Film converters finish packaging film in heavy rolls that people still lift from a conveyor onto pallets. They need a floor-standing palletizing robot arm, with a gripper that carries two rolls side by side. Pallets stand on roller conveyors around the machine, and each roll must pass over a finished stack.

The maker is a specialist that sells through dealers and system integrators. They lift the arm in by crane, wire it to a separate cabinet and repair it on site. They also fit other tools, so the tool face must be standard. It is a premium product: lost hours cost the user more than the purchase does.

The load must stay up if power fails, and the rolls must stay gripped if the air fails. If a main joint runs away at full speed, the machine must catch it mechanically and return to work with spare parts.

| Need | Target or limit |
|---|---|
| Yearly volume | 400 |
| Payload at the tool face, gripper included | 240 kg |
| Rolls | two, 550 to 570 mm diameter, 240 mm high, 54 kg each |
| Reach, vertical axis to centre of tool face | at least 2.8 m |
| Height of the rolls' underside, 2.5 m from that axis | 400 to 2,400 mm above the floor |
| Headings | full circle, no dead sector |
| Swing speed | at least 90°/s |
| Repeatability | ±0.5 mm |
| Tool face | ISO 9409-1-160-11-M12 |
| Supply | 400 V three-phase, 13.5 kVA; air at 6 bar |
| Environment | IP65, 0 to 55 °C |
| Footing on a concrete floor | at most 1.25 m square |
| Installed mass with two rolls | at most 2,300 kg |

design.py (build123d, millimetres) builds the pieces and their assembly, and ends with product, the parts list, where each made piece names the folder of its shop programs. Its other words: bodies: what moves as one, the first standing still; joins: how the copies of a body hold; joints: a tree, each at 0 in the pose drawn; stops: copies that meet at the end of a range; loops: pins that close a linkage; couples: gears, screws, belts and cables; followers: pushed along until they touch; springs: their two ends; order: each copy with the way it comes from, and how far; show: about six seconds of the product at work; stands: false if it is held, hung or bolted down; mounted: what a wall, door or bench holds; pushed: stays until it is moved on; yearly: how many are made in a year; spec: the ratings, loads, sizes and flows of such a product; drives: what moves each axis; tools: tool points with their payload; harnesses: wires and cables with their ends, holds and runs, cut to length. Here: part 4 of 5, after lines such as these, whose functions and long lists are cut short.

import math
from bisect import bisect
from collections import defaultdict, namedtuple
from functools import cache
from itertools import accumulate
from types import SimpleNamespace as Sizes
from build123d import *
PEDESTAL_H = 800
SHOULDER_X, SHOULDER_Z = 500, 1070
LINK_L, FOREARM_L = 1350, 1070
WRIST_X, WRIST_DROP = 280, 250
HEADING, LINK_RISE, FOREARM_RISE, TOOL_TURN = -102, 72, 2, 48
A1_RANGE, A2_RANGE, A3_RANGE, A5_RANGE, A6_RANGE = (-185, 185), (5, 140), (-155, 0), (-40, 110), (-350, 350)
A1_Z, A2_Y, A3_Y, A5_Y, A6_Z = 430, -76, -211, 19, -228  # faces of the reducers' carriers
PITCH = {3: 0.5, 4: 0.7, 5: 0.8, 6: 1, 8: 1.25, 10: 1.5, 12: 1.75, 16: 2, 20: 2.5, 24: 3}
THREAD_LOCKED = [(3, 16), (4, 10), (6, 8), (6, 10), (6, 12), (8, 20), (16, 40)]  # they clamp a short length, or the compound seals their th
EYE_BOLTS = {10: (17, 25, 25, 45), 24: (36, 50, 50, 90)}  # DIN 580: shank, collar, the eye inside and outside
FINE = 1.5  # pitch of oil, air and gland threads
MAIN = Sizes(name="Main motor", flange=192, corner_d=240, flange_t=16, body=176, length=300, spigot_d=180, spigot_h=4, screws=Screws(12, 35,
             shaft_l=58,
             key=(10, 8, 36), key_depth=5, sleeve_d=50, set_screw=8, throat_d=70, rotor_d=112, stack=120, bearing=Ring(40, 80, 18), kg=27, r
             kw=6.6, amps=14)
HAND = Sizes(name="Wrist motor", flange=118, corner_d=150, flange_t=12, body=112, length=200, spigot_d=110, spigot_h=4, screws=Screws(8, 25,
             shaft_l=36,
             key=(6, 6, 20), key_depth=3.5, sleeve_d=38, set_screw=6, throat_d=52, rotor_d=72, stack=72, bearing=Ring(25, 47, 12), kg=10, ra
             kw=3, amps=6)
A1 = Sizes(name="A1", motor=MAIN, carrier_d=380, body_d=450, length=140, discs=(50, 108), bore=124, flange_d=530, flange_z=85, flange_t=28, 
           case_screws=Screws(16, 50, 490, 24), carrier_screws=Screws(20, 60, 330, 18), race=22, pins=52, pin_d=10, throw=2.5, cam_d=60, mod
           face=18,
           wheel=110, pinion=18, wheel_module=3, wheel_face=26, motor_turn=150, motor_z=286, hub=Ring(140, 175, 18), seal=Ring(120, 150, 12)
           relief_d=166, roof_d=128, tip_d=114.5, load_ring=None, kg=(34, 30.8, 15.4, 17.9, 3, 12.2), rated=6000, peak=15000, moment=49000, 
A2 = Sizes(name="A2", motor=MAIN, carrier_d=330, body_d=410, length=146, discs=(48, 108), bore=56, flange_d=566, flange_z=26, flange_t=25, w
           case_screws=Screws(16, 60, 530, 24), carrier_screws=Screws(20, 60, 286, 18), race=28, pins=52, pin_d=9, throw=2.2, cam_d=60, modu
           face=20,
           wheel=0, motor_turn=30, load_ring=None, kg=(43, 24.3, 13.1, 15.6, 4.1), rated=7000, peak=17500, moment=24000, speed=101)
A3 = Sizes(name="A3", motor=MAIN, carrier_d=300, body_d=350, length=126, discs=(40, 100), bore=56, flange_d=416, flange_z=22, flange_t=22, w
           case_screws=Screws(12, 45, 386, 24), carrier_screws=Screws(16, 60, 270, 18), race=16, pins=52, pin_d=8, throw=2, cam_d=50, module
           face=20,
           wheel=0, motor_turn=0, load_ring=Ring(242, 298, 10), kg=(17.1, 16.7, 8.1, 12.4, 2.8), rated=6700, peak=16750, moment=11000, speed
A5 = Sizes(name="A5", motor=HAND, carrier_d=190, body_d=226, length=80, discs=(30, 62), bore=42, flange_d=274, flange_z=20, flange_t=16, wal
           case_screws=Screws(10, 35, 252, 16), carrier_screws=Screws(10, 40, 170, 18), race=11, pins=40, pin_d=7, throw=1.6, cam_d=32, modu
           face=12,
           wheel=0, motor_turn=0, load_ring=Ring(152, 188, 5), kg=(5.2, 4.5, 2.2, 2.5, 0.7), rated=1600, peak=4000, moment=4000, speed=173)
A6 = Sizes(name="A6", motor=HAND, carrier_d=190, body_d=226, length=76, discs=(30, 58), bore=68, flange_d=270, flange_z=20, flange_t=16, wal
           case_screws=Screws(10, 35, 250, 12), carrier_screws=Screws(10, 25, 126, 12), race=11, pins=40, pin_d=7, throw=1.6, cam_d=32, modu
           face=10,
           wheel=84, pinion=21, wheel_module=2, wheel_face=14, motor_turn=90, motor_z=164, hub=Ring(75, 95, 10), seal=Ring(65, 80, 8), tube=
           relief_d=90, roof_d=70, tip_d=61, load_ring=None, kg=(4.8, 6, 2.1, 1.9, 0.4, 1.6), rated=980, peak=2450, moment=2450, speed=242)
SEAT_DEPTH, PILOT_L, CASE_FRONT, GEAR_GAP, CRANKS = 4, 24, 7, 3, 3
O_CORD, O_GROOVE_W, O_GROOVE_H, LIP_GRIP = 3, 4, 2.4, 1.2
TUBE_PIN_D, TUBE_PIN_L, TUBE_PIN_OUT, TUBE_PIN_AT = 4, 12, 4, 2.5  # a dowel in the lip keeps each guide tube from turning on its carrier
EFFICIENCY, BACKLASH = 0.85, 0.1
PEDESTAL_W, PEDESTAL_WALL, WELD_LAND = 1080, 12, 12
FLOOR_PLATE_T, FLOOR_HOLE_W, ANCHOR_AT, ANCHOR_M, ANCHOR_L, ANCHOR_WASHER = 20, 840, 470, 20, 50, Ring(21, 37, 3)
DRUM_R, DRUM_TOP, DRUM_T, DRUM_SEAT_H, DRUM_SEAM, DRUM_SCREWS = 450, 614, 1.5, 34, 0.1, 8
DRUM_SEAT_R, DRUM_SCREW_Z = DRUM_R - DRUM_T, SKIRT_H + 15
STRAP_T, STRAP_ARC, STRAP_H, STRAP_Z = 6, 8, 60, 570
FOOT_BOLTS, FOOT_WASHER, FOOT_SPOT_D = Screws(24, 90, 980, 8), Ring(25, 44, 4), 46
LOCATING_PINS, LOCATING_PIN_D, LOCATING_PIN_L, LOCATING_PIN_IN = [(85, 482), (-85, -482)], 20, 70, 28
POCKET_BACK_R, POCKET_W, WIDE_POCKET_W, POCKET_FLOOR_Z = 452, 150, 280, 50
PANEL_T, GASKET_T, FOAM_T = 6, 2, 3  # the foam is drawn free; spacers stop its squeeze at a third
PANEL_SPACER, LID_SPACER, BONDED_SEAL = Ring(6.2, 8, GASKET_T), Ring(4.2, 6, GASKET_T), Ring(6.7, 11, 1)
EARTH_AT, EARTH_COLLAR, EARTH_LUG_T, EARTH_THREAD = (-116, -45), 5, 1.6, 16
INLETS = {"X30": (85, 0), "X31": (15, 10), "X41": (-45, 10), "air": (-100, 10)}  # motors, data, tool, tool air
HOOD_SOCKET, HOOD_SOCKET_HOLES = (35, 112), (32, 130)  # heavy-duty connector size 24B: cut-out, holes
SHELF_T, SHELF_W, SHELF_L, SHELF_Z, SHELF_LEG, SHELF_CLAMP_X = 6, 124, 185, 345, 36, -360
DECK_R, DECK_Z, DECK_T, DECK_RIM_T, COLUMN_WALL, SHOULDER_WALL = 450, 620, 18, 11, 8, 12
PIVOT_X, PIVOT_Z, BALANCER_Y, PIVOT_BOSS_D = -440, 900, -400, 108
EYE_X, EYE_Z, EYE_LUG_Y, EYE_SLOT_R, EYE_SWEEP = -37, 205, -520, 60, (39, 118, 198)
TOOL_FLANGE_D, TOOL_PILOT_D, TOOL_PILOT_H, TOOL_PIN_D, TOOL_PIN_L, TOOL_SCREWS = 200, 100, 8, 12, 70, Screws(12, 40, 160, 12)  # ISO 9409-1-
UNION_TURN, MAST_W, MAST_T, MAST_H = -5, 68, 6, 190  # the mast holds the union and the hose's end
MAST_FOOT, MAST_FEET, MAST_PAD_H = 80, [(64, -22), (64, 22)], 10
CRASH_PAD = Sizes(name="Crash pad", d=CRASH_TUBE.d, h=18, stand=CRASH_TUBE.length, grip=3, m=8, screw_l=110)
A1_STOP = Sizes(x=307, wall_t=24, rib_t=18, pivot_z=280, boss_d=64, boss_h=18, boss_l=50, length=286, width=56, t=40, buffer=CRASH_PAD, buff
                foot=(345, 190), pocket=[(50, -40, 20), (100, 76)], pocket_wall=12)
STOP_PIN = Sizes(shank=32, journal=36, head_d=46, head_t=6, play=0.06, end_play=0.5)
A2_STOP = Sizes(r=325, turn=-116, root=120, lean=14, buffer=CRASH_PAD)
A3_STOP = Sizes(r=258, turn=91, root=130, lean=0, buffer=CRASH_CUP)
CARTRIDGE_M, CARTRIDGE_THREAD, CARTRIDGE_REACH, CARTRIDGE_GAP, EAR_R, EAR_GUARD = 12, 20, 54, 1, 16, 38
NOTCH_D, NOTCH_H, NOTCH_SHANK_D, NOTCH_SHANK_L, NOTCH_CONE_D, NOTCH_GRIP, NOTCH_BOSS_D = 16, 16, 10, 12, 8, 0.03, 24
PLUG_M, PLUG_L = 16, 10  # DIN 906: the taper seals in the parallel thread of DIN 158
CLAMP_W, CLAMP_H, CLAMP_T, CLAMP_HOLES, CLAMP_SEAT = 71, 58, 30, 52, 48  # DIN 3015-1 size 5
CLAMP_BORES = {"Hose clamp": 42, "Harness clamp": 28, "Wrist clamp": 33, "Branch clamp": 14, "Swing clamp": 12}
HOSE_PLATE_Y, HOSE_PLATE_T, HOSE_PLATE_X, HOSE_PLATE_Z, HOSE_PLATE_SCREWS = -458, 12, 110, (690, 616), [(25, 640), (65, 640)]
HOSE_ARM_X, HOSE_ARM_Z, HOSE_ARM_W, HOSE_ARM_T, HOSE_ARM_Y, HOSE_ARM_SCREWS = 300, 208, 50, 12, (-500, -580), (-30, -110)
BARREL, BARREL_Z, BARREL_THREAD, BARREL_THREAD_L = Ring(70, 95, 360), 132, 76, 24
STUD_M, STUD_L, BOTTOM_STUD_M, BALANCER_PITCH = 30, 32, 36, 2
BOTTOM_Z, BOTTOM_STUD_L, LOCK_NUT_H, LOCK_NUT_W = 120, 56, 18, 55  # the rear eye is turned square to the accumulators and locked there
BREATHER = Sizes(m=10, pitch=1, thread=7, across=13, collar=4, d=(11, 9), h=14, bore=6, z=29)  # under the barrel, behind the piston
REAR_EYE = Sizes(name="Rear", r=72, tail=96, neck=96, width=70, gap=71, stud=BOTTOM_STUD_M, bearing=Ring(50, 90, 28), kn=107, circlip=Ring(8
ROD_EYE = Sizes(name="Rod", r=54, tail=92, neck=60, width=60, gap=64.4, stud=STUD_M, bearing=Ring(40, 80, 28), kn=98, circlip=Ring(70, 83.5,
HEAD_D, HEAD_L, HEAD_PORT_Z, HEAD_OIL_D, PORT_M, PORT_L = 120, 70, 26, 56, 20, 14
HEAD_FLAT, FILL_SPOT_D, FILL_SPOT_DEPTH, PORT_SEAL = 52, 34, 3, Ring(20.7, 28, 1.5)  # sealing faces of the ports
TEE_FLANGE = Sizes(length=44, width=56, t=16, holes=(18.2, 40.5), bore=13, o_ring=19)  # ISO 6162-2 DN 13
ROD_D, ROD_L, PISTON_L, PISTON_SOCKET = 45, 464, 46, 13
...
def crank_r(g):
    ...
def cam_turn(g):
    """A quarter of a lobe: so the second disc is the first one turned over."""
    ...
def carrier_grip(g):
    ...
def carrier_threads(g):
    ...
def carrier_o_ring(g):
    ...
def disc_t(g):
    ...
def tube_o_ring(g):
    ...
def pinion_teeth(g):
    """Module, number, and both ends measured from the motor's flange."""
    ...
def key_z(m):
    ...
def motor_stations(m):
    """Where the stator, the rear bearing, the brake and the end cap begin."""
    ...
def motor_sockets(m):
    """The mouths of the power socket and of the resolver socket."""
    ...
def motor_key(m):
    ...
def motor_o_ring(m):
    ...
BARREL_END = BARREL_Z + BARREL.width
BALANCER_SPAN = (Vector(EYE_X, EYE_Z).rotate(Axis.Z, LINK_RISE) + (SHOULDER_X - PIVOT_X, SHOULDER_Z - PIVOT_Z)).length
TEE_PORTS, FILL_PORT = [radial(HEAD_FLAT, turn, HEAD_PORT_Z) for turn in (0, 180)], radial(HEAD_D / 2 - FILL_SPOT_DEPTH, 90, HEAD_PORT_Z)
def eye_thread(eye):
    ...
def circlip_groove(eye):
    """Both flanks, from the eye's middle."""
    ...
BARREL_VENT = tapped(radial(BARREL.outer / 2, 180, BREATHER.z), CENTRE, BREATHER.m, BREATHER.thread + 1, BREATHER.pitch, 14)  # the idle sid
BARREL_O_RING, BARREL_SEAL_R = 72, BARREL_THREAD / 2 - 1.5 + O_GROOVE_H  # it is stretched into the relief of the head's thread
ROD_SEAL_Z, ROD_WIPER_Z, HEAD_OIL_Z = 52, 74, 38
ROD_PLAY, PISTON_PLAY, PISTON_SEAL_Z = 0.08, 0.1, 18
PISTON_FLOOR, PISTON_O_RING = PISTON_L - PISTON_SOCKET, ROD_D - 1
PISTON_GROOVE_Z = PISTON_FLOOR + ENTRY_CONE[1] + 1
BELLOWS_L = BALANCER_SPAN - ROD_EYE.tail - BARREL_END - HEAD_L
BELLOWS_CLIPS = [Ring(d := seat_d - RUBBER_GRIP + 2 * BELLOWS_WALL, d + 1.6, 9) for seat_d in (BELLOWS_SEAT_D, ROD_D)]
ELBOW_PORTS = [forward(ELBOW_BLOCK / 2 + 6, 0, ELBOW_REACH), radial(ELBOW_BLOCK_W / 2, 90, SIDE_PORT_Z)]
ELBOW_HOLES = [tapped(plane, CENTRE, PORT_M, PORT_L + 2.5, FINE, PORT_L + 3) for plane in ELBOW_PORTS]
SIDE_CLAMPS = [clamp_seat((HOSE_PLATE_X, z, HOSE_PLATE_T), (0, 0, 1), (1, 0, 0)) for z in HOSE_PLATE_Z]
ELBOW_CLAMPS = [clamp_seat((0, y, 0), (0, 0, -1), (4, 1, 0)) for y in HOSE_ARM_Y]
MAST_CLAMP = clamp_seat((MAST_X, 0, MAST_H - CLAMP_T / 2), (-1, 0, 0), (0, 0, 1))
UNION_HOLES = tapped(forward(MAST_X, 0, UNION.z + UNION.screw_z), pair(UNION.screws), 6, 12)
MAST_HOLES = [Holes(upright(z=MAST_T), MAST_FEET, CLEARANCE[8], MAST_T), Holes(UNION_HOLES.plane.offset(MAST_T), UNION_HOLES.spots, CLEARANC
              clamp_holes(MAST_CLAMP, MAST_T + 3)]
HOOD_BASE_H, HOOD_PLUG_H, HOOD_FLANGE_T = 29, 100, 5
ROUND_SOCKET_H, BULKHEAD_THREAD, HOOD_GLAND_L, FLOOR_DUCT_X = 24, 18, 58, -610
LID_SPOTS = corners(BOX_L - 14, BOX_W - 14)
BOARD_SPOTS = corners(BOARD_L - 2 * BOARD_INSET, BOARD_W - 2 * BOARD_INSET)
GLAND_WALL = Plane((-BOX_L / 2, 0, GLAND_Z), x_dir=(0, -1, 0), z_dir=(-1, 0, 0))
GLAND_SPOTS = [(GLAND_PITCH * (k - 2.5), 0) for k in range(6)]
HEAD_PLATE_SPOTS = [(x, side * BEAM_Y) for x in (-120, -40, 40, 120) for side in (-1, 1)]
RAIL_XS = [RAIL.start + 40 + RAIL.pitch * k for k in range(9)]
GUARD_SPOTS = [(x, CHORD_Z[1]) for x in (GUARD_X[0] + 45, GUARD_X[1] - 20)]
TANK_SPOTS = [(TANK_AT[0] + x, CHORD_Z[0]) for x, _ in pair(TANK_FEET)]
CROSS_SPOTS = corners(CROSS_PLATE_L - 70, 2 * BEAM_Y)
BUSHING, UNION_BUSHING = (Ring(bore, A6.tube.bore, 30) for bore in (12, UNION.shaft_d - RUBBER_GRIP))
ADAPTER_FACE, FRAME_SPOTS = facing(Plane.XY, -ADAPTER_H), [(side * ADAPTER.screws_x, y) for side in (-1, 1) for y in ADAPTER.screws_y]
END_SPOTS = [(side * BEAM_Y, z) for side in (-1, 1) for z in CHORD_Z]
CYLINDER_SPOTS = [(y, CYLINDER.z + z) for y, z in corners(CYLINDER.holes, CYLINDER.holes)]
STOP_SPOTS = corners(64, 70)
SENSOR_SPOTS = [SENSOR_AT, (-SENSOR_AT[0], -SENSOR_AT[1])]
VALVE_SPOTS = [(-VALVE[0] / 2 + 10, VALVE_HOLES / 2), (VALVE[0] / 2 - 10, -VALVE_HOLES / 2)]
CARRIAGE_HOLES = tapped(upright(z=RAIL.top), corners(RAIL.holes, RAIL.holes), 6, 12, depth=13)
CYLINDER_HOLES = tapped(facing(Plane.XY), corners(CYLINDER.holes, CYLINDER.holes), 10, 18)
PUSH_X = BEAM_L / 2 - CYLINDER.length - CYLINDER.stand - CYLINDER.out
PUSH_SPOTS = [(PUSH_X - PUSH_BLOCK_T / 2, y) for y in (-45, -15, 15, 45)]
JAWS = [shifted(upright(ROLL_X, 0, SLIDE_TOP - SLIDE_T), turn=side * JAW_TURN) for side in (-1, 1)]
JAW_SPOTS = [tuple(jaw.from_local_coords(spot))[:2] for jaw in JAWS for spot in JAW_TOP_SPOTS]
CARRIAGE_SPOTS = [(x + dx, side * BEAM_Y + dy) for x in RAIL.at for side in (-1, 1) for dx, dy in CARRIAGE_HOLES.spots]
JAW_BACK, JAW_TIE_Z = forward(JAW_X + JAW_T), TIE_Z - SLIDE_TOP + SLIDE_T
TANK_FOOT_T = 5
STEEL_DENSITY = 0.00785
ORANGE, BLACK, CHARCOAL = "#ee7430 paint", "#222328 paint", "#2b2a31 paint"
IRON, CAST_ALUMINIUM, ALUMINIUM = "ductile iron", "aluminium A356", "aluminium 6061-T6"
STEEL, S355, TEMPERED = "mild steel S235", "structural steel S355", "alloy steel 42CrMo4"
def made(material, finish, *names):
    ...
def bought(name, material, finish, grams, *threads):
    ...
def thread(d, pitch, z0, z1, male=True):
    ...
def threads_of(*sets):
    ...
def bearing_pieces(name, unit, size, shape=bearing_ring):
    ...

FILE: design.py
def eye_pieces(eye):
    unit = "sealed spherical roller bearing {} x {} x {}, greased for life, {} kN".format(*eye.bearing, eye.kn)
    clip = bought(f"circlip for bores DIN 472 {eye.bearing.outer} x {eye.circlip.width}", "spring steel", "blackened steel", STEEL_DENSITY * circlip(eye.circlip).volume)
    return {**bearing_pieces(f"{eye.name} eye", unit, eye.bearing, spherical_ring), f"{eye.name} circlip": {**clip, "flexible": True},
            **made(TEMPERED, "blackened steel", f"{eye.name} thrust ring")}


def o_ring_piece(bore):
    return bought(f"O-ring {bore} x {O_CORD}, NBR 70", "rubber NBR", "black rubber", bore / 35)


def reducer_pieces(g):
    n, shape = g.name, "hollow " if g.wheel else ""
    unit = f"{shape}two-stage cycloidal reducer {n}, {g.rated} N m rated, {g.peak} N m peak, with angular contact main bearings for {g.moment} N m"
    parts = {"reducer case": IRON, "reducer carrier": IRON, "hold flange": IRON, "cycloid disc": "bearing steel", "crankshaft": "bearing steel",
             "centre gear": "case-hardened steel"}
    pieces = {f"{n} {part}": bought(unit, material, "ground steel", 1000 * kg) for (part, material), kg in zip(parts.items(), g.kg)}
    pieces.update(bearing_pieces(f"{n} main", unit, main_bearing(g)))
    pieces[f"{n} reducer case"]["finish"] = ORANGE
    pieces[f"{n} reducer carrier"].update(finish="blackened steel", threads=threads_of(carrier_threads(g)))
    pieces[f"{n} output seal"] = bought(unit, "rubber FKM", "brown rubber", g.carrier_d / 2)
    for part, bore in (("case", g.body_d), ("carrier", carrier_o_ring(g))):
        pieces[f"{n} {part} O-ring"] = o_ring_piece(bore)
    if g.wheel:
        pieces[f"{n} tube O-ring"] = o_ring_piece(tube_o_ring(g))
        pieces.update(bearing_pieces(f"{n} gear", "thin-section ball bearing {} x {} x {}".format(*g.hub), g.hub))
        pieces[f"{n} tube seal"] = bought("radial shaft seal DIN 3760 {} x {} x {}, FKM".format(*g.seal), "rubber FKM", "brown rubber", g.seal.bore / 2)
        pieces.update(made("steel C45", "bright steel", f"{n} guide tube"))
    if g.load_ring:
        pieces.update(made("wear steel 450 HB", "blackened steel", f"{n} load ring"))
    return {**pieces, **made("case-hardening steel 16MnCr5", "bright steel", f"{n} input pinion")}


def motor_pieces(m):
    unit = f"AC servo motor 400 V {m.kw} kW, {m.rated} N m at standstill, 4500 rpm, IP65, with resolver and holding brake {m.brake} N m"
    parts = {"housing": ("aluminium", BLACK, 0.19), "cap": ("aluminium", BLACK, 0.06), "stator": ("electrical steel", "copper", 0.25),
             "rotor": ("steel", "bright steel", 0.33),
             "brake": ("steel", "blackened steel", 0.12), "resolver": ("electrical steel", "copper", 0.013), "seal": ("rubber FKM", "brown rubber", 0.001)}
    return {**{f"{m.name} {part}": bought(unit, material, finish, 1000 * m.kg * share) for part, (material, finish, share) in parts.items()},
            f"{m.name} key": bought(unit, "steel C45", "bright steel", STEEL_DENSITY * motor_key(m).volume), **bearing_pieces(m.name, unit, m.bearing),
            f"{m.name} O-ring": o_ring_piece(motor_o_ring(m))}


RAIL_UNIT = f"profile rail 25 with two carriages, standard, {RAIL.length} long, 26.5 kN"
CYLINDER_UNIT = (f"ISO air cylinder {CYLINDER.bore} x {CYLINDER.stroke}, magnetic piston, {CYLINDER.newtons} N at 6 bar, "
                 "with throttles on its ports and a pilot check valve on the closing one")
MOTOR_CONNECTOR = "heavy-duty connector size 24B, IP65, six modules: three of 3 x 40 A and two of 6 x 16 A for 500 V, one of 12 x 10 A"
UNION_UNIT = "rotary union with slip ring, IP65: one air passage 10 bar, six rings 2 A for fieldbus, M12 socket and lead"
PORT_THREAD = thread(PORT_M, FINE, 0, -PORT_L)
PIECES = {
    **made(IRON, ORANGE, "Base frame", "Rotating column"),
    **made(CAST_ALUMINIUM, ORANGE, "Link arm", "Forearm", "Swing frame"),
    **made(STEEL, CHARCOAL, "Floor plate", "Pedestal side", "Top plate"),
    **made("steel DC01", "#303138 paint", "Left drum cover", "Right drum cover"),
    **made(STEEL, BLACK, "Seam strap", "Hose plate", "Eye cover", "Pivot washer"),
    **made(STEEL, "zinc steel", "Connector panel", "Cable shelf", "Tie strap", "Push block"),
    **made(S355, "zinc steel", "Centre stop"),
    **made(S355, BLACK, "Rear eye", "Rod eye", "Barrel"),
    **made(TEMPERED, "blackened steel", "Barrel bottom", "Pivot pin", "Tool flange"),
    **made(TEMPERED, "chrome", "Piston rod"),
    **made(TEMPERED, "ground steel", "Eye pin"),
    **made(IRON, BLACK, "Cylinder head"),
    **made(IRON, "bright steel", "Piston"),
    **made(ALUMINIUM, CHARCOAL, "Converter box", "Converter lid"),
    **made(ALUMINIUM, "aluminium", "Hose arm", "Gripper adapter", "Head plate", "End plate", "Cross plate", "Slide plate", "Jaw"),
    **made("aluminium 6063-T6", "aluminium", "Gripper beam"),
    **made("aluminium 5052-H32", "#c9b05a paint", "Rail guard"),
    **made("foam", "black rubber", "Panel gasket", "Lid gasket"),  # closed-cell neoprene
    **made("rubber NBR", "#b9c4a2 rubber", "Jaw pad"),
    **made("FR4", "green", "Converter board"),
    **{name: piece for g in (A1, A2, A3, A5, A6) for name, piece in reducer_pieces(g).items()},
    **motor_pieces(MAIN),
    **motor_pieces(HAND),
    "Foot bolt": {"bought": f"ISO4017 M{FOOT_BOLTS.m}x{FOOT_BOLTS.length}"},
    "Foot washer": {"bought": f"ISO7089 M{FOOT_BOLTS.m}"},
    "Anchor rod": bought(f"bonded anchor rod M{ANCHOR_M}, 8.8", "steel", "zinc steel", 120,
                         thread(ANCHOR_M, PITCH[ANCHOR_M], ANCHOR_L, 0)),  # drawn from the floor up
    "Anchor washer": {"bought": f"ISO7089 M{ANCHOR_M}"},
    "Anchor nut": {"bought": f"ISO4032 M{ANCHOR_M}"},
    "Locating pin": {"bought": f"ISO2338 {LOCATING_PIN_D}x{LOCATING_PIN_L}"},
    "Flange pin": {"bought": f"ISO2338 {TOOL_PIN_D}x{TOOL_PIN_L}"},
    "Tube pin": {"bought": f"ISO2338 {TUBE_PIN_D}x{TUBE_PIN_L}"},
    "Set screw M8, thread lock": {"bought": "ISO4026 M8x8"},
    "Set screw M6, thread lock": {"bought": "ISO4026 M6x6"},
    "Rod nut, thread lock": {"bought": "ISO4035 M20x1.5"},
    "Lock nut": bought(f"thin hexagon nut ISO 8675 M{BOTTOM_STUD_M}x{BALANCER_PITCH}", "steel", "zinc steel", 230, thread(BOTTOM_STUD_M, BALANCER_PITCH, 0, LOCK_NUT_H, False)),
    "Oil plug": bought("magnetic taper plug DIN 906 M16x1.5, coated with thread sealant", "steel", "zinc steel", 13, thread(PLUG_M, FINE, 0, -PLUG_L)),
    "Gauge cartridge": bought("mastering gauge cartridge M12x1 with sprung pin and cap", "steel", "zinc steel", 170, thread(CARTRIDGE_M, 1, 0, -CARTRIDGE_THREAD)),
    "Lifting eye": bought("eye bolt DIN 580 M24", "steel", ORANGE, 870, thread(24, PITCH[24], 0, -EYE_BOLTS[24][0])),
    "Gripper eye bolt": bought("eye bolt DIN 580 M10", "steel", "zinc steel", 110, thread(10, PITCH[10], 0, -EYE_BOLTS[10][0])),
    "Crash pad": bought(f"stop buffer {CRASH_PAD.d} x {CRASH_PAD.h}, polyurethane 95 Shore A on a steel plate", "polyurethane", "black rubber", 110),
    **{name: bought(f"pipe clamp DIN 3015-1 size 5, {bore} mm, in two halves", "PA6", "black plastic", 90) for name, bore in CLAMP_BORES.items()},
    **eye_pieces(REAR_EYE),
    **eye_pieces(ROD_EYE),
    "Piston seal": bought("piston seal 70 x 60 x 8, 400 bar", "rubber NBR", "black rubber", 10),
    "Rod seal": bought("rod seal 45 x 55 x 8, 400 bar", "rubber NBR", "black rubber", 8),
    "Head O-ring": bought(f"O-ring {BARREL_O_RING} x {O_CORD}, NBR 90", "rubber NBR", "black rubber", 2),
    "Rod wiper": bought("rod wiper {} x {} x {}".format(*ROD_WIPER), "rubber NBR", "black rubber", 4),
    **{name: bought(f"O-ring {bore} x {O_CORD}, NBR 90", "rubber NBR", "black rubber", 1)
       for name, bore in (("Piston O-ring", PISTON_O_RING), ("Tee O-ring", TEE_FLANGE.o_ring))},
    "Port seal": bought("bonded sealing washer M20, {} x {} x {}".format(*PORT_SEAL), "steel", "zinc steel", 3),  # drawn without its rubber lip
    "Bellows": bought("conical rod bellows, cuffs 65 and 44, 90 to 370 long", "rubber CR", "black rubber", 110),
    **{name: bought(f"stepless ear clip {clip.bore:g} x {clip.width}", "stainless steel", "stainless steel", clip.bore / 6)
       for name, clip in zip(("Head clip", "Rod clip"), BELLOWS_CLIPS)},
    "Accumulator": bought("diaphragm accumulator, nitrogen, 300 bar, M20x1.5", "steel", BLACK, 6500, PORT_THREAD),
    "Accumulator tee": bought("flanged stand-pipe tee, ISO 6162-2 DN 13 to two M20x1.5, 400 bar", "steel", "zinc steel", 850, *threads_of(*ELBOW_HOLES)),
    "Pressure gauge": bought("pressure gauge 63, 0 to 400 bar, back entry M20x1.5", "stainless steel", "stainless steel", 230, PORT_THREAD),
    "Fill valve": bought("hydraulic fill valve M20x1.5 with cap, 400 bar", "steel", "zinc steel", 70, PORT_THREAD),
    "Bursting disc": bought(f"bursting disc plug M20x1.5, {BURSTING_BAR} bar, for {WORKING_BAR} bar working", "steel", "zinc steel", 80, PORT_THREAD),
    "Breather": bought("breather filter, sintered bronze 40 um, taper thread M10x1", "brass", "brass", 9, thread(BREATHER.m, BREATHER.pitch, 0, -BREATHER.thread)),
    "Motor socket": bought(MOTOR_CONNECTOR, "aluminium", "grey paint", 320),
    "Motor plug": bought(MOTOR_CONNECTOR, "aluminium", "grey paint", 600),
    "Round socket": bought("M23 panel socket, 12 pins, M20x1.5, IP67", "brass", "nickel", 60, thread(PORT_M, FINE, 0, -PANEL_T - 6)),
    "Air bulkhead": bought("push-in bulkhead fitting for 8 mm hose, M20x1.5", "brass", "nickel", 55, thread(PORT_M, FINE, 0, -BULKHEAD_THREAD)),
    "Bus bulkhead": bought("M12 bulkhead coupler, 8 pins, M16x1.5, IP67", "brass", "nickel", 40, thread(GLAND_M, FINE, 0, -BULKHEAD_THREAD)),
    "Union housing": bought(UNION_UNIT, "aluminium", BLACK, 560, *threads_of(UNION_HOLES)),
    "Union rotor": bought(UNION_UNIT, "stainless steel", "stainless steel", 380),
    "Cable gland": bought("EMC cable gland M16x1.5, IP68", "brass", "nickel", 25, thread(GLAND_M, FINE, 0, -BOX_WALL - 2)),
    "Earth stud": bought("earthing stud M8 with sealing collar", "brass", "nickel", 18, thread(8, PITCH[8], 0, -EARTH_THREAD),
                         thread(8, PITCH[8], EARTH_COLLAR, EARTH_COLLAR + 11)),
    "Earth nut": {"bought": "ISO4032 M8"},
    **{name: bought("spacer ring {} x {} x {}".format(*size), "brass", "nickel", 0.3) for name, size in (("Panel spacer", PANEL_SPACER), ("Lid spacer", LID_SPACER))},
    "Bonded seal": bought("bonded sealing washer M6, {} x {} x {}".format(*BONDED_SEAL), "steel", "zinc steel", 0.4),  # drawn without its rubber lip
    "Board spacer": bought("spacer sleeve 3.2 x 6 x 10", "brass", "nickel", 2),
    "Hose bushing": bought("split cable bushing {} x {} x {}".format(*BUSHING), "rubber NBR", "black rubber", 95),
    "Union bushing": bought("rubber bushing {} x {} x {}".format(*UNION_BUSHING), "rubber NBR", "black rubber", 70),
    "Guide rail": bought(RAIL_UNIT, "bearing steel", "ground steel", 1800),
    "Guide carriage": bought(RAIL_UNIT, "bearing steel", "ground steel", 510, *threads_of(CARRIAGE_HOLES)),
    "Clamp cylinder": bought(CYLINDER_UNIT, "aluminium", "dark grey paint", 4500, *threads_of(CYLINDER_HOLES)),
    "Clamp piston": bought(CYLINDER_UNIT, "steel", "chrome", 1700,
                           thread(CYLINDER.thread, FINE, CYLINDER.length + CYLINDER.stand, CYLINDER.length + CYLINDER.stand + CYLINDER.thread_l + 4)),
    "Air reservoir": bought("air reservoir 5 l, 11 bar, with feet, a push-in outlet and a push-in non-return inlet", "steel", "#343846 paint", 3200),
    "Valve terminal": bought("fieldbus valve terminal 24 V 6 W, two double-solenoid 5/2 valves, pressure switches and two sensor inputs", "aluminium",
                             "grey plastic", 900),
    "Roll sensor": bought("photoelectric sensor M18x1, 24 V, PNP, with lead and M8 plug", "brass", "nickel", 60, thread(SENSOR_M, 1, 0, -PLATE_T - 20)),
    **made(TEMPERED, "blackened steel", "Trailing stop", "Stop pin", "Reference notch"),
    **made(STEEL, BLACK, "Union mast", "Crash tube", "Crash cup"),
    "Film roll": {**bought("roll of packaging film 570 x 240 on a 76 mm core", "PP", "#b566b8 plastic", 54000), "prop": True},
}
for name, threads in {
    "Rear eye": threads_of(eye_thread(REAR_EYE)),
    "Rod eye": threads_of(eye_thread(ROD_EYE)),
    "Piston": [thread(STUD_M, BALANCER_PITCH, PISTON_FLOOR, 0, False)],
    "Piston rod": [thread(STUD_M, BALANCER_PITCH, 0, -STUD_L), thread(STUD_M, BALANCER_PITCH, ROD_L, ROD_L + STUD_L)],
    "Barrel bottom": [thread(BOTTOM_STUD_M, BALANCER_PITCH, 0, -BOTTOM_STUD_L),
                      thread(BARREL_THREAD, BALANCER_PITCH, BARREL_Z - BOTTOM_Z, BARREL_Z - BOTTOM_Z + BARREL_THREAD_L)],
    "Barrel": [thread(BARREL_THREAD, BALANCER_PITCH, 0, BARREL_THREAD_L, False),
               thread(BARREL_THREAD, BALANCER_PITCH, BARREL.width, BARREL.width - BARREL_THREAD_L, False)],
    "Cylinder head": [thread(BARREL_THREAD, BALANCER_PITCH, 0, -BARREL_THREAD_L)],
}.items():
    PIECES[name]["threads"] = threads



BASE = Pos(0, 0, PEDESTAL_H)
COLUMN = BASE * Rot(0, 0, HEADING)
LINK = COLUMN * Pos(SHOULDER_X, 0, SHOULDER_Z) * Rot(0, -LINK_RISE, 0)
FOREARM = LINK * Pos(LINK_L, 0, 0) * Rot(0, LINK_RISE - FOREARM_RISE, 0)
WRIST = FOREARM * Pos(FOREARM_L, 0, 0) * Rot(0, FOREARM_RISE, 0)
TOOL = WRIST * Pos(WRIST_X, 0, -WRIST_DROP) * Rot(0, 0, TOOL_TURN)
FRAMES = {"base": BASE, "column": COLUMN, "link arm": LINK, "forearm": FOREARM, "swing frame": WRIST, "tool": TOOL}

PLACES, BODIES = defaultdict(list), defaultdict(list, base=[])
JOINS, JOINTS, COUPLES, DRIVES, STOPS, STRETCHED, ORDER = [], [], [], [], [], [], []
HOLDS, SOCKETS = {}, {}
# m: motor harness, t: tool supply
THIN_HOLDS = {"m shelf": "Harness clamp", "m riser": "Harness clamp", "t wrist": "Wrist clamp", "t mast": "Wrist clamp", "m branch": "Branch clamp",
              "m wrist": "Swing clamp"}


def on(body, plane=Plane.XY):
    """A plane of a link, in the product's frame."""
    return Plane(FRAMES[body] * plane.location)


def fit(piece, body, plane, spots=CENTRE):
    """Places copies of a piece and gives their names."""
    names = []
    for x, y in spots:
        PLACES[piece].append(plane.location * Pos(x, y))
        names.append(f"{piece}-{len(PLACES[piece])}")
    BODIES[body] += names
    return names


def put(copies, way, travel):
    return {"put": copies, "from": xyz(way), "travel": travel}


def lay(piece, body, plane, spots=CENTRE, travel=60):
    return put(fit(piece, body, plane, spots), plane.z_dir, travel)


def screws(m, length, body, plane, spots=CENTRE, further=2):
    return lay(f"Cap screw M{m}x{length}" + ", thread lock" * ((m, length) in THREAD_LOCKED), body, plane, spots, length + further)


def group(name, steps, way, travel):
    return [{"group": name, "steps": steps}, put([f"@{name}"], way, travel)]


def joined(step, other, how):
    JOINS.extend([copy, other, how] for copy in step["put"])
    return step


def hinge(name, parent, child, plane, **more):
    JOINTS.append({"name": name, "type": "hinge", "on": parent, "moves": child, "at": xyz(plane.origin), "axis": xyz(plane.z_dir), **more})


def couple(follower, driver, ratio, *between, **more):
    COUPLES.append({"follows": follower, "drive": driver, "ratio": ratio, "between": list(between), **more})


def led(step, *moves):
    """A step whose way out goes on by further straight moves."""
    return {"put": step["put"], "path": [xyz(Vector(step["from"]) * step["travel"]), *map(xyz, moves)]}


def clamps(body, planes, names, frame=Plane.XY, screw_l=60):
    steps = []
    for plane, name in zip(planes, names):
        foot = within(on(body, frame), plane)
        steps += [lay(THIN_HOLDS.get(name, "Hose clamp"), body, foot, travel=20), screws(6, screw_l, body, foot.offset(CLAMP_SEAT), pair(CLAMP_HOLES))]
        HOLDS[name] = {"by": steps[-2]["put"][0], "at": xyz(foot.offset(CLAMP_H / 2).origin), "along": xyz(foot.y_dir)}
    return steps


def plugs(body, *sets, travel=20):
    return [lay("Oil plug", body, on(body, holes.plane), holes.spots, travel) for holes in sets]


def buffers(body, stop, seats):
    b, steps = stop.buffer, []
    for plane in (on(body, plane) for plane in seats):
        stack = [lay(b.name, body, plane.offset(b.stand), travel=20), screws(b.m, b.screw_l, body, plane.offset(b.stand + b.grip), further=b.h)]
        steps += [lay("Crash tube", body, plane, travel=20), *stack] if b.stand else stack
    return steps


def cartridges(body, planes):
    return [lay("Gauge cartridge", body, on(body, plane), travel=CARTRIDGE_REACH + 5) for plane in planes]


def notches(body, planes):
    return [joined(lay("Reference notch", body, on(body, plane), travel=NOTCH_SHANK_L + 5), CASTINGS[body][0], "press") for plane in planes]


def tube_pin(g, body, at):
    hole = tube_pin_hole(g, at)  # m6 in H7, drawn at nominal size
    return joined(lay("Tube pin", body, on(body, at.offset(-hole.depth)), hole.spots, 20), CASTINGS[body][0], "press")


def axis(g, carrier_body, carrier_at, case_body, case_at, carrier_leads, limits, pose, socket_turn):
    """Reducer and motor of one axis. Gives the steps that bolt the reducer's case in, those that bolt its carrier on, and those that fit the motor."""
    n, m, (a, b), bearing = g.name, g.motor, g.discs, main_bearing(g)
    carrier, case = on(carrier_body, carrier_at), on(case_body, case_at)
    sign = 1 if carrier_leads else -1
    hinge(n, *[carrier_body, case_body][::sign], carrier, range=[limit - pose for limit in limits])
    case_turn = carrier.x_dir.get_signed_angle(case.x_dir, carrier.z_dir)
    crank_turn = cam_turn(g) + g.pins * case_turn
    sun_turn = (g.planet * (180 - crank_turn) - 180) / g.sun

    unit = fit(f"{n} reducer case", case_body, case) + fit(f"{n} reducer carrier", carrier_body, carrier) + fit(f"{n} hold flange", carrier_body, carrier)
    unit += fit(f"{n} output seal", case_body, case.offset(CASE_FRONT))
    for z in (a - bearing.width, b):
        unit += fit(f"{n} main bearing outer ring", case_body, case.offset(z)) + fit(f"{n} main bearing inner ring", carrier_body, carrier.offset(z))
    for k, spot in enumerate(circle_of(2 * crank_r(g), CRANKS), 1):
        unit += fit(f"{n} crankshaft", f"{n} crank {k}", shifted(carrier, *spot, turn=crank_turn))
        hinge(f"{n} crank {k}", carrier_body, f"{n} crank {k}", shifted(carrier, *spot, a))
    for k, side in ((1, 1), (2, -1)):
        plane = shifted(carrier, *polar(side * g.throw, crank_turn), a + (k - 0.5) * disc_t(g))
        unit += fit(f"{n} cycloid disc", f"{n} disc {k}", plane if side > 0 else facing(plane))
        hinge(f"{n} disc {k}", f"{n} crank 1", f"{n} disc {k}", shifted(plane, crank_r(g)))
    # Power runs from the motor through cranks and discs to the joint; the couples are listed from the joint back
    couple(f"{n} disc 1", n, -sign * g.pins, unit[-2], unit[0 if carrier_leads else 1], unit=True)
    for k in range(1, CRANKS + 1):
        couple(f"{n} crank {k}", f"{n} disc 1", -1, f"{n} crankshaft-{k}", unit[-2], unit=True)
    couple(f"{n} disc 2", f"{n} crank 1", -1, unit[-1], f"{n} crankshaft-1", unit=True)

    before = [put(fit(f"{n} case O-ring", case_body, facing(case, case_face(g))), case.z_dir, g.length + 80)]
    after = [put(fit(f"{n} carrier O-ring", carrier_body, carrier), -carrier.z_dir, 20)]
    seals = []
    if g.wheel:
        home, gear = case_body, f"{n} centre gear"
        flange = motor_plane(g, case)
        unit += fit(gear, gear, shifted(carrier, turn=sun_turn))
        hinge(gear, case_body, gear, case.offset(ceiling(g)))
        first = g.pins * g.planet / g.sun + 1
        couple(gear, n, -sign * first, unit[-1], unit[2], unit=True)
        rings = fit(f"{n} gear bearing outer ring", case_body, case.offset(ceiling(g))) + fit(f"{n} gear bearing inner ring", gear, case.offset(ceiling(g)))
        JOINS.extend([[rings[0], BODIES[case_body][0], "press"], [rings[1], unit[-1], "press"]])  # light fits between shoulders, drawn at nominal size
        before.append(put(rings, case.z_dir, 40))
        seals.append(joined(lay(f"{n} tube seal", case_body, roof_seats(g, case)[-1][2].offset(-g.seal.width), travel=120), BODIES[case_body][0], "press"))
        after.append(put(fit(f"{n} guide tube", carrier_body, carrier), -carrier.z_dir, g.tube.width + 10))
        after.append(put(fit(f"{n} tube O-ring", carrier_body, carrier), -carrier.z_dir, 20))
        pinion_turn = g.motor_turn + 180 - (180 - g.wheel * (g.motor_turn + case_turn - sun_turn)) / g.pinion
        rotor, ratio = shifted(flange, turn=-pinion_turn), first * g.wheel / g.pinion
        couple(f"{n} rotor", gear, g.wheel / g.pinion, f"{n} input pinion-1", unit[-1])
    else:
        home, flange = carrier_body, motor_plane(g, carrier)
        rotor, ratio = shifted(flange, turn=sun_turn - g.motor_turn), g.pins * g.planet / g.sun
        couple(f"{n} rotor", f"{n} crank 1", -g.planet / g.sun, f"{n} input pinion-1", f"{n} crankshaft-1")

    shell, spins = shifted(flange, turn=socket_turn), f"{n} rotor"
    motor = [copy for part in ("housing", "stator", "cap", "brake", "resolver") for copy in fit(f"{m.name} {part}", home, shell)]
    motor += fit(f"{m.name} rotor", spins, rotor) + fit(f"{m.name} key", spins, rotor) + fit(f"{m.name} seal", home, shell.offset(-3))
    for z in (-4 - m.bearing.width, motor_stations(m)[1] - m.bearing.width):
        motor += fit(f"{m.name} bearing outer ring", home, shell.offset(z)) + fit(f"{m.name} bearing inner ring", spins, shell.offset(z))
    hinge(spins, home, spins, flange)
    SOCKETS[n] = [{"on": motor[2], "at": xyz(within(shell, mouth).origin), "out": xyz(shell.x_dir)} for mouth in motor_sockets(m)]
    DRIVES.append({"joint": n, "by": [motor[1], motor[5]], "rated": min(g.rated, round(m.rated * ratio * EFFICIENCY, -1)),
                   "peak": min(g.peak, round(m.peak * ratio * EFFICIENCY, -1)),
                   "speed": g.speed, "brake": True})
    drive = [put(motor, flange.z_dir, 10), lay(f"{n} input pinion", spins, rotor),
             lay(f"Set screw M{m.set_screw}, thread lock", spins, radial(m.shaft_d / 2 + m.set_screw, 180, key_z(m), rotor), travel=15)]
    spreader = [lay(f"{n} load ring", carrier_body, facing(carrier, -g.wall), travel=m.length)] if g.load_ring else []
    return ([*seals, *group(f"{n} reducer", [put(unit, case.z_dir, 10), *before, *after], -case.z_dir, g.length + 60),
             screws(*g.case_screws[:2], case_body, facing(case, g.flange_z), pattern(g.case_screws))],
            [*spreader, screws(*g.carrier_screws[:2], carrier_body, facing(carrier, -carrier_grip(g)), pattern(g.carrier_screws))],
            [put(fit(f"{m.name} O-ring", home, flange.offset(m.spigot_h)), -flange.z_dir, pinion_teeth(g)[3] + m.length),
             *group(f"{n} motor", drive, -flange.z_dir, pinion_teeth(g)[3] + 20),
             screws(*m.screws[:2], home, facing(flange, -m.flange_t), pattern(m.screws), 2 if g.wheel else m.length + 60)])


UP = Vector(0, 0, 1)
LEFT = on("column").y_dir
CASTINGS = {body: fit(piece, body, on(body)) for body, piece in zip(FRAMES, ("Base frame", "Rotating column", "Link arm", "Forearm", "Swing frame", "Tool flange"))}
A1_CASE, A1_CARRIER, A1_MOTOR = axis(A1, "base", A1_AT, "column", A1_AT, True, A1_RANGE, HEADING, 0)
A2_CASE, A2_CARRIER, A2_MOTOR = axis(A2, "column", A2_IN_COLUMN, "link arm", A2_IN_LINK, True, A2_RANGE, LINK_RISE, 180)
A3_CASE, A3_CARRIER, A3_MOTOR = axis(A3, "forearm", A3_IN_FOREARM, "link arm", A3_IN_LINK, False, A3_RANGE, FOREARM_RISE - LINK_RISE, 0)
A5_CASE, A5_CARRIER, A5_MOTOR = axis(A5, "forearm", A5_IN_FOREARM, "swing frame", A5_IN_SWING, True, A5_RANGE, -FOREARM_RISE, 180)
A6_CASE, A6_CARRIER, A6_MOTOR = axis(A6, "tool", A6_IN_TOOL, "swing frame", A6_AT, False, A6_RANGE, TOOL_TURN, -90)

def build_pedestal():
    floor = lay("Floor plate", "base", Plane.XY)
    sides = [joined(put(fit("Pedestal side", "base", radial(PEDESTAL_W / 2 - PEDESTAL_WALL, 90 * k)), UP, 40), floor["put"][0], "weld")
             for k in range(4)]  # MAG fillet welds
    top = lay("Top plate", "base", upright(z=SIDE_TOP))
    for k, side in enumerate(sides):
        joined(joined(side, sides[k - 1]["put"][0], "weld"), top["put"][0], "weld")
    nuts = [led(lay(piece, "base", upright(x, y, z), travel=ANCHOR_L), (-x, -y, 0), UP * PEDESTAL_H)
            for piece, z in (("Anchor washer", FLOOR_PLATE_T), ("Anchor nut", FLOOR_PLATE_T + ANCHOR_WASHER.width)) for x, y in ANCHORS]
    return [lay("Anchor rod", "base", Plane.XY, ANCHORS), *group("pedestal", [floor, *sides, top], UP, ANCHOR_L + 10), *nuts,
            joined(lay("Locating pin", "base", on("base", upright(z=-LOCATING_PIN_IN)), LOCATING_PINS), top["put"][0],
                   "press")]  # m6 in a blind H7 hole, drawn at nominal size


PANEL, BOX = on("base", PANEL_AT), on("column", BOX_AT)


def gasket(name, body, face, spots, *moves):
    built, step = group(f"{name} seal", [lay(f"{name} gasket", body, face.offset((GASKET_T - FOAM_T) / 2)), lay(f"{name} spacer", body, face, spots)], face.z_dir, 20)
    return [built, led(step, *moves)]


def build_closures():
    """Connector panel and converter lid go on once the cable set lies in place."""
    lid = BOX.offset(BOX_H + GASKET_T)
    front = PANEL.offset(PANEL_T)
    inlet = {name: shifted(front, *spot) for name, spot in INLETS.items()}
    panel = [lay("Connector panel", "base", PANEL), put(fit("Cable shelf", "base", on("base")), -PANEL.z_dir, 20),
             screws(6, 12, "base", facing(PANEL, -SHELF_T), [(x, -y) for x, y in SHELF_SPOTS]),
             *clamps("base", [SHELF_CLAMP], ["m shelf"], screw_l=55), lay("Motor socket", "base", inlet["X30"]),
             screws(4, 10, "base", inlet["X30"].offset(HOOD_FLANGE_T), corners(*HOOD_SOCKET_HOLES)),
             lay("Round socket", "base", front, [INLETS["X31"], INLETS["X41"]]), lay("Air bulkhead", "base", inlet["air"]),
             lay("Earth stud", "base", front, [EARTH_AT]), lay("Earth nut", "base", front.offset(EARTH_COLLAR + EARTH_LUG_T), [EARTH_AT]),
             lay("Earth nut", "base", facing(shifted(PANEL, *EARTH_AT), -EARTH_LUG_T), travel=20)]
    return [*gasket("Panel", "base", on("base", DUCT_FACE), PANEL_SPOTS), *group("connector panel", panel, PANEL.z_dir, SHELF_L + 20),
            screws(6, 16, "base", front, PANEL_SPOTS),
            lay("Motor plug", "base", inlet["X30"]), *gasket("Lid", "column", BOX.offset(BOX_H), LID_SPOTS, -LEFT * DECK_R),
            lay("Converter lid", "column", lid, travel=20),
            led(screws(4, 12, "column", lid.offset(BOX_LID_T), LID_SPOTS), UP * 30, -LEFT * DECK_R)]


def trailing_stop():
    pivot, body = on("base", STOP_PIVOT), "trailing stop"
    lever = lay("Trailing stop", body, shifted(pivot, z=STOP_PIN.end_play / 2, turn=-STOP_SWING), travel=100)
    pads = buffers("base", A1_STOP, STOP_SEATS)
    hinge(body, "base", body, pivot, range=[0, 2 * STOP_SWING])
    STOPS.extend({"joint": body, "at": at, "between": lever["put"] + pad["put"]} for at, pad in zip(JOINTS[-1]["range"], pads[1::3]))
    return [*pads, lever, joined(lay("Stop pin", "base", pivot, travel=A1_STOP.boss_l + A1_STOP.t + 10), CASTINGS["base"][0], "press")]


def build_turntable():
    frame = [put(CASTINGS["base"], UP, 10), *trailing_stop(), *notches("base", [A1_NOTCH]), tube_pin(A1, "base", A1_AT)]
    base = [*group("base frame", frame, -UP, 160), *A1_CARRIER, *plugs("base", A1_DRAIN, travel=A1_Z)]
    column = [put(CASTINGS["column"], UP, 10), *plugs("column", A1_FILL, travel=100), *A1_CASE, *base]
    cover_screw = lambda turn, z: screws(6, 8 if z == STRAP_Z else 10, "base", on("base", radial(DRUM_R, turn, z)))
    left = [lay("Left drum cover", "base", on("base"))]
    for turn, side in ((0, 1), (180, -1)):
        strap = on("base", shifted(upright(z=STRAP_Z), turn=turn))
        left += [put(fit("Seam strap", "base", strap), -strap.x_dir, 20), cover_screw(turn + side * STRAP_ARC / 4, STRAP_Z)]
    foot = [led(lay(piece, "base", on("base", upright(x, y, z)), travel=FOOT_BOLTS.length + 10), (x / 2, y / 2, 0))
            for piece, z in (("Foot washer", POCKET_FLOOR_Z), ("Foot bolt", POCKET_FLOOR_Z + FOOT_WASHER.width)) for x, y in FOOT_SPOTS]
    return [*group("turntable", column, UP, 80), *foot, *group("left cover", left, Vector(0, 1, 0), 500),
            put(fit("Right drum cover", "base", on("base")), Vector(0, -1, 0), 500),
            *(cover_screw(turn, DRUM_SCREW_Z) for turn in DRUM_TURNS), cover_screw(-STRAP_ARC / 4, STRAP_Z), cover_screw(180 + STRAP_ARC / 4, STRAP_Z)]


def build_column():
    board, side = shifted(BOX, BOARD_X, 0, BOARD_Z), rightward(y=HOSE_PLATE_Y)
    return [*A1_MOTOR, *buffers("column", A2_STOP, buffer_seats(A2, A2_IN_COLUMN, A2_STOP)), *(lay("Lifting eye", "column", on("column", eye)) for eye in LIFTING_EYES),
            *cartridges("column", COLUMN_CARTRIDGES), lay("Air bulkhead", "column", on("column", LEDGE_AIR)), lay("Bus bulkhead", "column", on("column", LEDGE_BUS)),
            lay("Converter box", "column", BOX, travel=30), lay("Bonded seal", "column", BOX.offset(BOX_WALL), BOX_FEET, 18),
            screws(6, 16, "column", BOX.offset(BOX_WALL + BONDED_SEAL.width), BOX_FEET), lay("Cable gland", "column", within(BOX, GLAND_WALL), GLAND_SPOTS, 15),
            lay("Board spacer", "column", shifted(BOX, BOARD_X, 0, BOX_WALL), BOARD_SPOTS), lay("Converter board", "column", board),
            screws(3, 16, "column", board.offset(BOARD_T), BOARD_SPOTS),
            lay("Hose plate", "column", on("column", side)), screws(10, 25, "column", on("column", side.offset(HOSE_PLATE_T)), HOSE_PLATE_SCREWS)]


UNION_FOOT, LINK_STUD = on("swing frame", UNION_AT), on("link arm", LINK_EARTH)


def rotary_union():
    """A rubber bushing in the guide tube turns its rotor with the tool, so that no lead or hose is twisted."""
    bushing = joined(lay("Union bushing", "tool", on("tool", upright(z=TOOL_FLANGE_T + A6.tube.width - BUSHING.width))), "A6 guide tube-1", "press")
    unit = fit("Union housing", "swing frame", UNION_FOOT) + fit("Union rotor", "tool", UNION_FOOT)
    JOINS.append([unit[1], *bushing["put"], "press"])
    return [bushing, put(unit, UP, MAST_H), put(fit("Union mast", "swing frame", UNION_FOOT), UNION_FOOT.x_dir, 60),
            screws(8, 20, "swing frame", UNION_FOOT.offset(MAST_T), MAST_FEET), screws(6, 16, "swing frame", within(UNION_FOOT, MAST_HOLES[1].plane), UNION_HOLES.spots)]


def build_arms():
    link = [put(CASTINGS["link arm"], UP, 10), *notches("link arm", LINK_NOTCHES), *A2_CASE, *A3_CASE, *plugs("link arm", *LINK_PLUGS),
            lay("Earth stud", "link arm", LINK_STUD), lay("Earth nut", "link arm", LINK_STUD.offset(EARTH_COLLAR + EARTH_LUG_T))]
    arm = on("forearm", HOSE_ARM_AT)
    forearm = [put(CASTINGS["forearm"], UP, 10), *buffers("forearm", A3_STOP, buffer_seats(A3, A3_IN_FOREARM, A3_STOP)), *cartridges("forearm", FOREARM_CARTRIDGES)]
    flange = [put(CASTINGS["tool"], UP, 10), *notches("tool", [A6_NOTCH]), tube_pin(A6, "tool", A6_IN_TOOL)]
    wrist = [put(CASTINGS["swing frame"], UP, 10), *notches("swing frame", [A5_NOTCH]), *A6_CASE, *group("tool flange", flange, -UP, 40), *A6_CARRIER, *A5_CASE, *A6_MOTOR,
             *plugs("swing frame", *SWING_PLUGS), *cartridges("swing frame", [SWING_CARTRIDGE]), *rotary_union()]
    return [*group("link arm", link, -LEFT, 120), *A2_CARRIER, *A2_MOTOR, *group("forearm", forearm, LEFT, 120), *A3_CARRIER, *A3_MOTOR,
            *group("wrist", wrist, -LEFT, 60), *A5_CARRIER, *A5_MOTOR,
            lay("Hose arm", "forearm", arm), screws(10, 35, "forearm", arm.offset(HOSE_ARM_T), [(0, y) for y in HOSE_ARM_SCREWS])]


def build_clamps():
    """The harnesses are laid into the open clamps, which are screwed shut afterwards."""
    steps = [*clamps("column", [RISER_CLAMP, *BRACKET_CLAMPS], ("m riser", "m bracket", "t bracket")),
             *clamps("column", SIDE_CLAMPS, ("m side", "t side"), rightward(y=HOSE_PLATE_Y)),
             *clamps("link arm", LINK_WAY_CLAMPS + LINK_HOSE_CLAMPS, ("m hub", "m head", "t hub", "t head")),
             *clamps("forearm", FOREARM_CLAMPS, ("m forearm", "t forearm", "m branch")), *clamps("forearm", ELBOW_CLAMPS, ("m elbow", "t elbow"), HOSE_ARM_AT),
             *clamps("swing frame", [A6_CLAMP, SWING_CLAMP], ("m wrist", "t wrist")), *clamps("swing frame", [MAST_CLAMP], ["t mast"], UNION_AT, 55)]
    return [*steps[::2], *steps[1:-1:2], led(steps[-1], -UNION_FOOT.x_dir * (CLAMP_H - CLAMP_SEAT), UP * MAST_H)]


PIVOT, EYE = on("column", rightward(PIVOT_X, BALANCER_Y, PIVOT_Z)), on("link arm", rightward(EYE_X, BALANCER_Y, EYE_Z))


def eye_bearing(eye, body, pin_body, plane):
    rings = fit(f"{eye.name} eye bearing outer ring", body, plane) + fit(f"{eye.name} eye bearing inner ring", pin_body, plane)
    clips = [joined(lay(f"{eye.name} circlip", body, side.offset(circlip_groove(eye)[0]), travel=30), f"{eye.name} eye-1", "snap") for side in (facing(plane), plane)]
    return [clips[0], put(rings, plane.z_dir, eye.width), clips[1]]


def build_counterbalance():
    way = (EYE.origin - PIVOT.origin).normalized()
    line, barrel, rod = Plane(PIVOT.origin, x_dir=way.cross(LEFT), z_dir=way), "balancer cylinder", "balancer rod"
    rear, eye, head = Plane(PIVOT.origin, x_dir=way, z_dir=-LEFT), Plane(EYE.origin, x_dir=-way, z_dir=-LEFT), line.offset(BARREL_END)
    piston_z, cuff = BALANCER_SPAN - ROD_EYE.tail - ROD_L - PISTON_FLOOR, head.offset(HEAD_L)
    stroke = [BARREL_Z + BARREL_THREAD_L - piston_z, BARREL_END - BARREL_THREAD_L - PISTON_L - piston_z]
    sealed = lambda piece, port: [lay("Port seal", barrel, port, travel=20), lay(piece, barrel, port.offset(PORT_SEAL.width), travel=20)]
    hinge("balancer pivot", "column", barrel, PIVOT)  # it swings only as far as the link arm leads it
    JOINTS.append({"name": "balancer stroke", "type": "slide", "on": barrel, "moves": rod, "at": xyz(head.origin), "axis": xyz(way), "range": stroke})
    STRETCHED.append({"copy": "Bellows-1", "from": [barrel, xyz(cuff.origin)], "to": [rod, xyz(cuff.offset(BELLOWS_L).origin)]})
    piston = [lay("Piston", rod, line.offset(piston_z)), lay("Piston O-ring", rod, line.offset(piston_z + PISTON_GROOVE_Z + (O_GROOVE_W - O_GROOVE_H) / 2)),
              lay("Piston seal", rod, line.offset(piston_z + PISTON_SEAL_Z))]
    guide = [lay("Cylinder head", barrel, head), lay("Rod seal", barrel, head.offset(ROD_SEAL_Z)), lay("Rod wiper", barrel, head.offset(ROD_WIPER_Z)),
             joined(lay("Head O-ring", barrel, facing(head, (O_GROOVE_H - O_CORD) / 2)), "Cylinder head-1", "press")]
    boot = [joined(lay("Bellows", barrel, cuff), "Cylinder head-1", "press"), joined(put(fit("Head clip", barrel, cuff.offset(1)), -way, 20), "Bellows-1", "clamp"),
            lay("Rod clip", rod, cuff.offset(BELLOWS_L - 1 - BELLOWS_CLIPS[1].width), travel=20)]
    steps = [lay("Piston rod", rod, line.offset(piston_z + PISTON_FLOOR)), *group("cylinder head", guide, way, ROD_L), *group("bellows", boot, way, 200),
             put(fit("Rod eye", rod, eye), way, 40), *eye_bearing(ROD_EYE, rod, "link arm", eye),
             *(put(fit("Rod thrust ring", "link arm", side.offset(-ROD_EYE.gap / 2)), -side.z_dir, 30) for side in (eye, facing(eye))),
             *group("piston", piston, -way, 60), put(fit("Barrel", barrel, line.offset(BARREL_Z)), -way, BARREL.width),
             put(fit("Barrel bottom", barrel, line.offset(BOTTOM_Z)), -way, 40), put(fit("Lock nut", barrel, line.offset(REAR_EYE.tail)), -way, 50),
             put(fit("Rear eye", barrel, rear), -way, 40), *eye_bearing(REAR_EYE, barrel, "column", rear),
             put(fit("Rear thrust ring", "column", rear.offset(-REAR_EYE.gap / 2)), LEFT, 30), *sealed("Fill valve", within(head, FILL_PORT)),
             lay("Breather", barrel, within(line.offset(BARREL_Z), BARREL_VENT.plane), travel=20)]
    for port, beside in zip(TEE_PORTS, ("Pressure gauge", "Bursting disc")):
        tee = shifted(within(head, port), turn=-90)
        steps += [lay("Tee O-ring", barrel, tee), lay("Accumulator tee", barrel, tee),
                  *(led(screws(8, 30, barrel, shifted(tee, x, y, TEE_FLANGE.t)), tee.y_dir * 4 * y) for x, y in corners(*TEE_FLANGE.holes)),
                  *sealed("Accumulator", within(tee, ELBOW_PORTS[0])), *sealed(beside, within(tee, ELBOW_PORTS[1]))]
    face, cover = on("column", PIVOT_FACE), on("link arm", EYE_COVER_AT)
    pin = [lay("Eye pin", "link arm", cover.offset(-EYE_PIN_L)), lay("Eye cover", "link arm", cover), screws(8, 20, "link arm", cover.offset(EYE_COVER_T), pair(EYE_PIN_HOLES))]
    return [*group("counterbalance", steps, shifted(PIVOT, turn=EYE_SWEEP[1]).x_dir, 300), lay("Pivot pin", "column", face, travel=200),
            lay("Pivot washer", "column", facing(face, -PIVOT_GRIP)), screws(16, 40, "column", facing(face, -PIVOT_GRIP - WASHER_T)),
            *group("eye pin", pin, cover.z_dir, EYE_PIN_L + 20), screws(8, 20, "link arm", cover.offset(EYE_COVER_T), pair(EYE_COVER_HOLES))]


HALVES = [shifted(on("tool"), turn=turn) for turn in (0, 180)]
CYLINDERS = [within(half, facing(forward(BEAM_L / 2, 0, CYLINDER.z))) for half in HALVES]


def build_gripper():
    tool = HALVES[0]
    under = facing(tool, BEAM_BOTTOM)
    middle = [lay("Cross plate", "tool", tool.offset(BEAM_BOTTOM - PLATE_T)), put(fit("Centre stop", "tool", tool.offset(BEAM_BOTTOM - PLATE_T)), -UP, 20),
              screws(8, 20, "tool", tool.offset(BEAM_BOTTOM - 9), STOP_SPOTS), lay("Valve terminal", "tool", tool.offset(BEAM_BOTTOM)),
              screws(6, 20, "tool", tool.offset(BEAM_BOTTOM + 10), VALVE_SPOTS), lay("Roll sensor", "tool", tool.offset(BEAM_BOTTOM), SENSOR_SPOTS)]
    frame = [lay("Head plate", "tool", tool.offset(BEAM_TOP)), put([fit("Gripper beam", "tool", shifted(half, 0, -BEAM_Y))[0] for half in HALVES], -UP, 20),
             screws(10, 40, "tool", tool.offset(-ADAPTER_H), HEAD_PLATE_SPOTS), lay("Gripper eye bolt", "tool", tool.offset(BEAM_TOP), corners(BEAM_EYES, 2 * BEAM_Y), 20)]
    steps = [*group("cross plate", middle, -UP, 80), screws(10, 40, "tool", under.offset(PLATE_T), CROSS_SPOTS)]
    for k, (half, cylinder) in enumerate(zip(HALVES, CYLINDERS), 1):
        slide, end, below, plate = f"jaw {k}", within(half, forward(BEAM_L / 2)), facing(half, BEAM_BOTTOM), half.offset(SLIDE_TOP - SLIDE_T)
        for y in (-BEAM_Y, BEAM_Y):
            rail = shifted(below, 0, y)
            steps += [lay("Guide rail", "tool", rail), screws(6, 25, "tool", rail.offset(RAIL.seat), [(x, 0) for x in RAIL_XS]),
                      put(fit("Guide carriage", slide, rail, [(x, 0) for x in RAIL.at]), half.x_dir, RAIL.length)]
        ram = fit("Clamp cylinder", "tool", cylinder) + fit("Clamp piston", slide, cylinder.offset(CYLINDER.out))
        steps += [lay("End plate", "tool", end), screws(10, 40, "tool", end.offset(PLATE_T), END_SPOTS), put(ram, -UP, 150),
                  screws(10, 35, "tool", end.offset(PLATE_T), CYLINDER_SPOTS),
                  put(fit("Push block", slide, half), -half.x_dir, 45),
                  lay("Rod nut, thread lock", slide, within(half, facing(forward(PUSH_X - PUSH_BLOCK_T, 0, CYLINDER.z))), travel=20)]
        jaws = [lay("Slide plate", slide, plate)]
        for jaw in JAWS:
            jaws.append(put(fit("Jaw", slide, within(half, jaw)), -UP, 20))
            pad = within(within(half, jaw), forward(ROLL_D / 2))
            jaws.append(joined(put(fit("Jaw pad", slide, pad), -pad.z_dir, 20), jaws[-1]["put"][0], "glue"))
        jaws += [screws(10, 40, slide, plate.offset(SLIDE_T), JAW_SPOTS), put(fit("Tie strap", slide, half), half.x_dir, 40)]
        jaws += [screws(8, 20, slide, within(within(half, jaw), JAW_BACK.offset(TIE_T)), [(side * TIE_HOLE, JAW_TIE_Z)]) for jaw, side in zip(JAWS, (1, -1))]
        steps += [*group(slide, jaws, -UP, 40), screws(6, 30, slide, facing(plate), CARRIAGE_SPOTS), screws(10, 40, slide, facing(plate), PUSH_SPOTS)]
        side = within(half, rightward(y=-FRAME_W / 2))
        guards = fit("Rail guard", "tool", side.offset(GUARD_T / 2)) + fit("Rail guard", "tool", shifted(facing(side, GUARD_T / 2), turn=180))
        steps += [put(guards, side.z_dir, 20), screws(6, 10, "tool", side.offset(GUARD_T), [(s * x, z) for x, z in GUARD_SPOTS for s in (-1, 1)])]
        JOINTS.append({"name": slide, "type": "slide", "on": "tool", "moves": slide, "at": xyz(shifted(below, RAIL.at[0]).origin), "axis": xyz(half.x_dir),
                       "range": [CYLINDER.out - CYLINDER.stroke, CYLINDER.out]})
        STOPS.extend({"joint": slide, "at": at, "between": ram[::-1]} for at in JOINTS[-1]["range"])
        DRIVES.append({"joint": slide, "by": ram, "rated": round(0.9 * CYLINDER.newtons, -2), "peak": CYLINDER.newtons, "speed": 300})
    side = within(tool, rightward(y=-FRAME_W / 2))
    steps += [put(fit("Air reservoir", "tool", tool), side.z_dir, 40), screws(8, 20, "tool", side.offset(TANK_FOOT_T), TANK_SPOTS)]
    # The flange pin is m6 in H7, drawn at nominal size
    return [joined(put(fit("Flange pin", "tool", tool.offset(TOOL_FLANGE_T - 2 - TOOL_PIN_L), [TOOL_PIN]), -UP, 30), "Tool flange-1", "press"),
            put(fit("Gripper adapter", "tool", tool), -UP, TOOL_PIN_L), screws(*TOOL_SCREWS[:2], "tool", facing(tool, -ADAPTER.grip), TOOL_SPOTS, ADAPTER_H),
            joined(put(fit("Hose bushing", "tool", tool.offset(-ADAPTER_H)), -UP, 40), "Gripper adapter-1", "press"),
            *group("gripper", frame + steps, -UP, 40), screws(TOOL_SCREWS.m, 45, "tool", facing(tool, BEAM_TOP), FRAME_SPOTS, BEAM_H),
            put(fit("Film roll", "tool", tool.offset(ROLL_Z), pair(2 * ROLL_X)), -UP, ROLL_H + 20)]  # only the jaws' friction holds the rolls


for build in (build_pedestal, build_turntable, build_column, build_arms, build_clamps, build_closures, build_counterbalance, build_gripper):
    ORDER += build()

# ======== Wiring. The cabinet is left out; its cables go into a duct in the floor.
# Drives: 400 V three-phase from the cabinet's five amplifiers, through X30; 14 A to each main motor (4 mm2) and 6 A to each wrist motor (1.5 mm2), each with its earth core.
# Inside the arm they run as loose fine-stranded cores in braid or conduit, which bear A1's twist; every signal cable beside them is screened.
# The bundle bears these in all five at once. Full torque at standstill takes 23 A and 9 A, which the plugs bear, and one motor's cores at a time.
# Brakes: 24 V, 1.5 A and 0.8 A, from the cabinet's brake outputs, through X30 and two cores of 0.75 mm2 to each motor. They hold without current.
# X30: a 40 A module for each main motor's phases, a 16 A module for the wrist's six phases and one for the five earth cores, the 10 A module for the brakes.
# Converter board: 24 V, 0.5 A, and two RS-485 channels, through X31. It excites and reads the five resolvers and the windings' thermistors (8 x 0.25, twisted pairs).
# Gripper: 24 V, 1 A, and fieldbus through X41 to the valve terminal and its roll sensors; 6 bar of air to the reservoir, and from there through the valves to both cylinders.
# This supply parts at the column's ledge, at the rotary union, and at the valve terminal and the reservoir.
# Earth: 16 mm2 from the cabinet to a stud on the connector panel, and 6 mm2 from there to the link arm; the other links have it through their motors' earth cores.
# The cable set is clamped untwisted at A1 = 0. Its 0.87 m on the axis twist by 211 degrees a metre; the thickest cable there, of 6.8 mm, bears 265.
# Stop button, guard door and enabling switch act in the cabinet on two channels: they cut the drives and the brakes' 24 V.

RESOLVER_AXES = ["A1", "A2", "A3", "A5", "A6"]  # in the order of the converter's sockets
DATA_NETS = ["A2", "A1", None, "GND", "+24V", "B2", "B1", None, "GND", "+24V"]  # ten ways, so that the plug with the 24 V fits no resolver's socket
TOOL_NETS = ["TOOL_24V", "TOOL_0V", "VALVE_24V", "VALVE_0V", "BUS_H", "BUS_L"]
COLOURS = ["white", "brown", "green", "yellow", "grey", "pink", "blue", "red"]  # DIN 47100, pair by pair
DATA_PAIRS = (2, 7, 1, 6, 5, 4, 10, 9)  # pins: each RS-485 channel has a twisted pair of its own, and each supply core lies with its return
DOWN, LAST_CLAMP = [0, 0, -1], HOLDS["t mast"]["by"]
SIGNAL_CABLE, HOSE_COVER, WRIST_COVER = "8x0.25 screened robot cable, twisted pairs", "conduit 32", "conduit 25"


def resolver_nets(n):
    return ["EXC_P", "EXC_N", f"{n}_SIN", "VMID", f"{n}_COS", "VMID", f"{n}_TEMP", "GND"]


def via(body, *points):
    return [xyz((FRAMES[body] * Pos(point)).position) for point in points]


def end(copy, plane, by, **more):
    return {"on": copy, "by": by, "at": xyz(plane.origin), "out": xyz(plane.z_dir), **more}


def hold(plane, **more):
    return {"at": xyz(plane.origin), "along": xyz(plane.z_dir), **more}


def gland(k):
    return hold(shifted(within(BOX, GLAND_WALL), *GLAND_SPOTS[k], 6), by=f"Cable gland-{k + 1}")

def covered(*way, cover=HOSE_COVER):
    return {"via": list(way), "cover": cover}
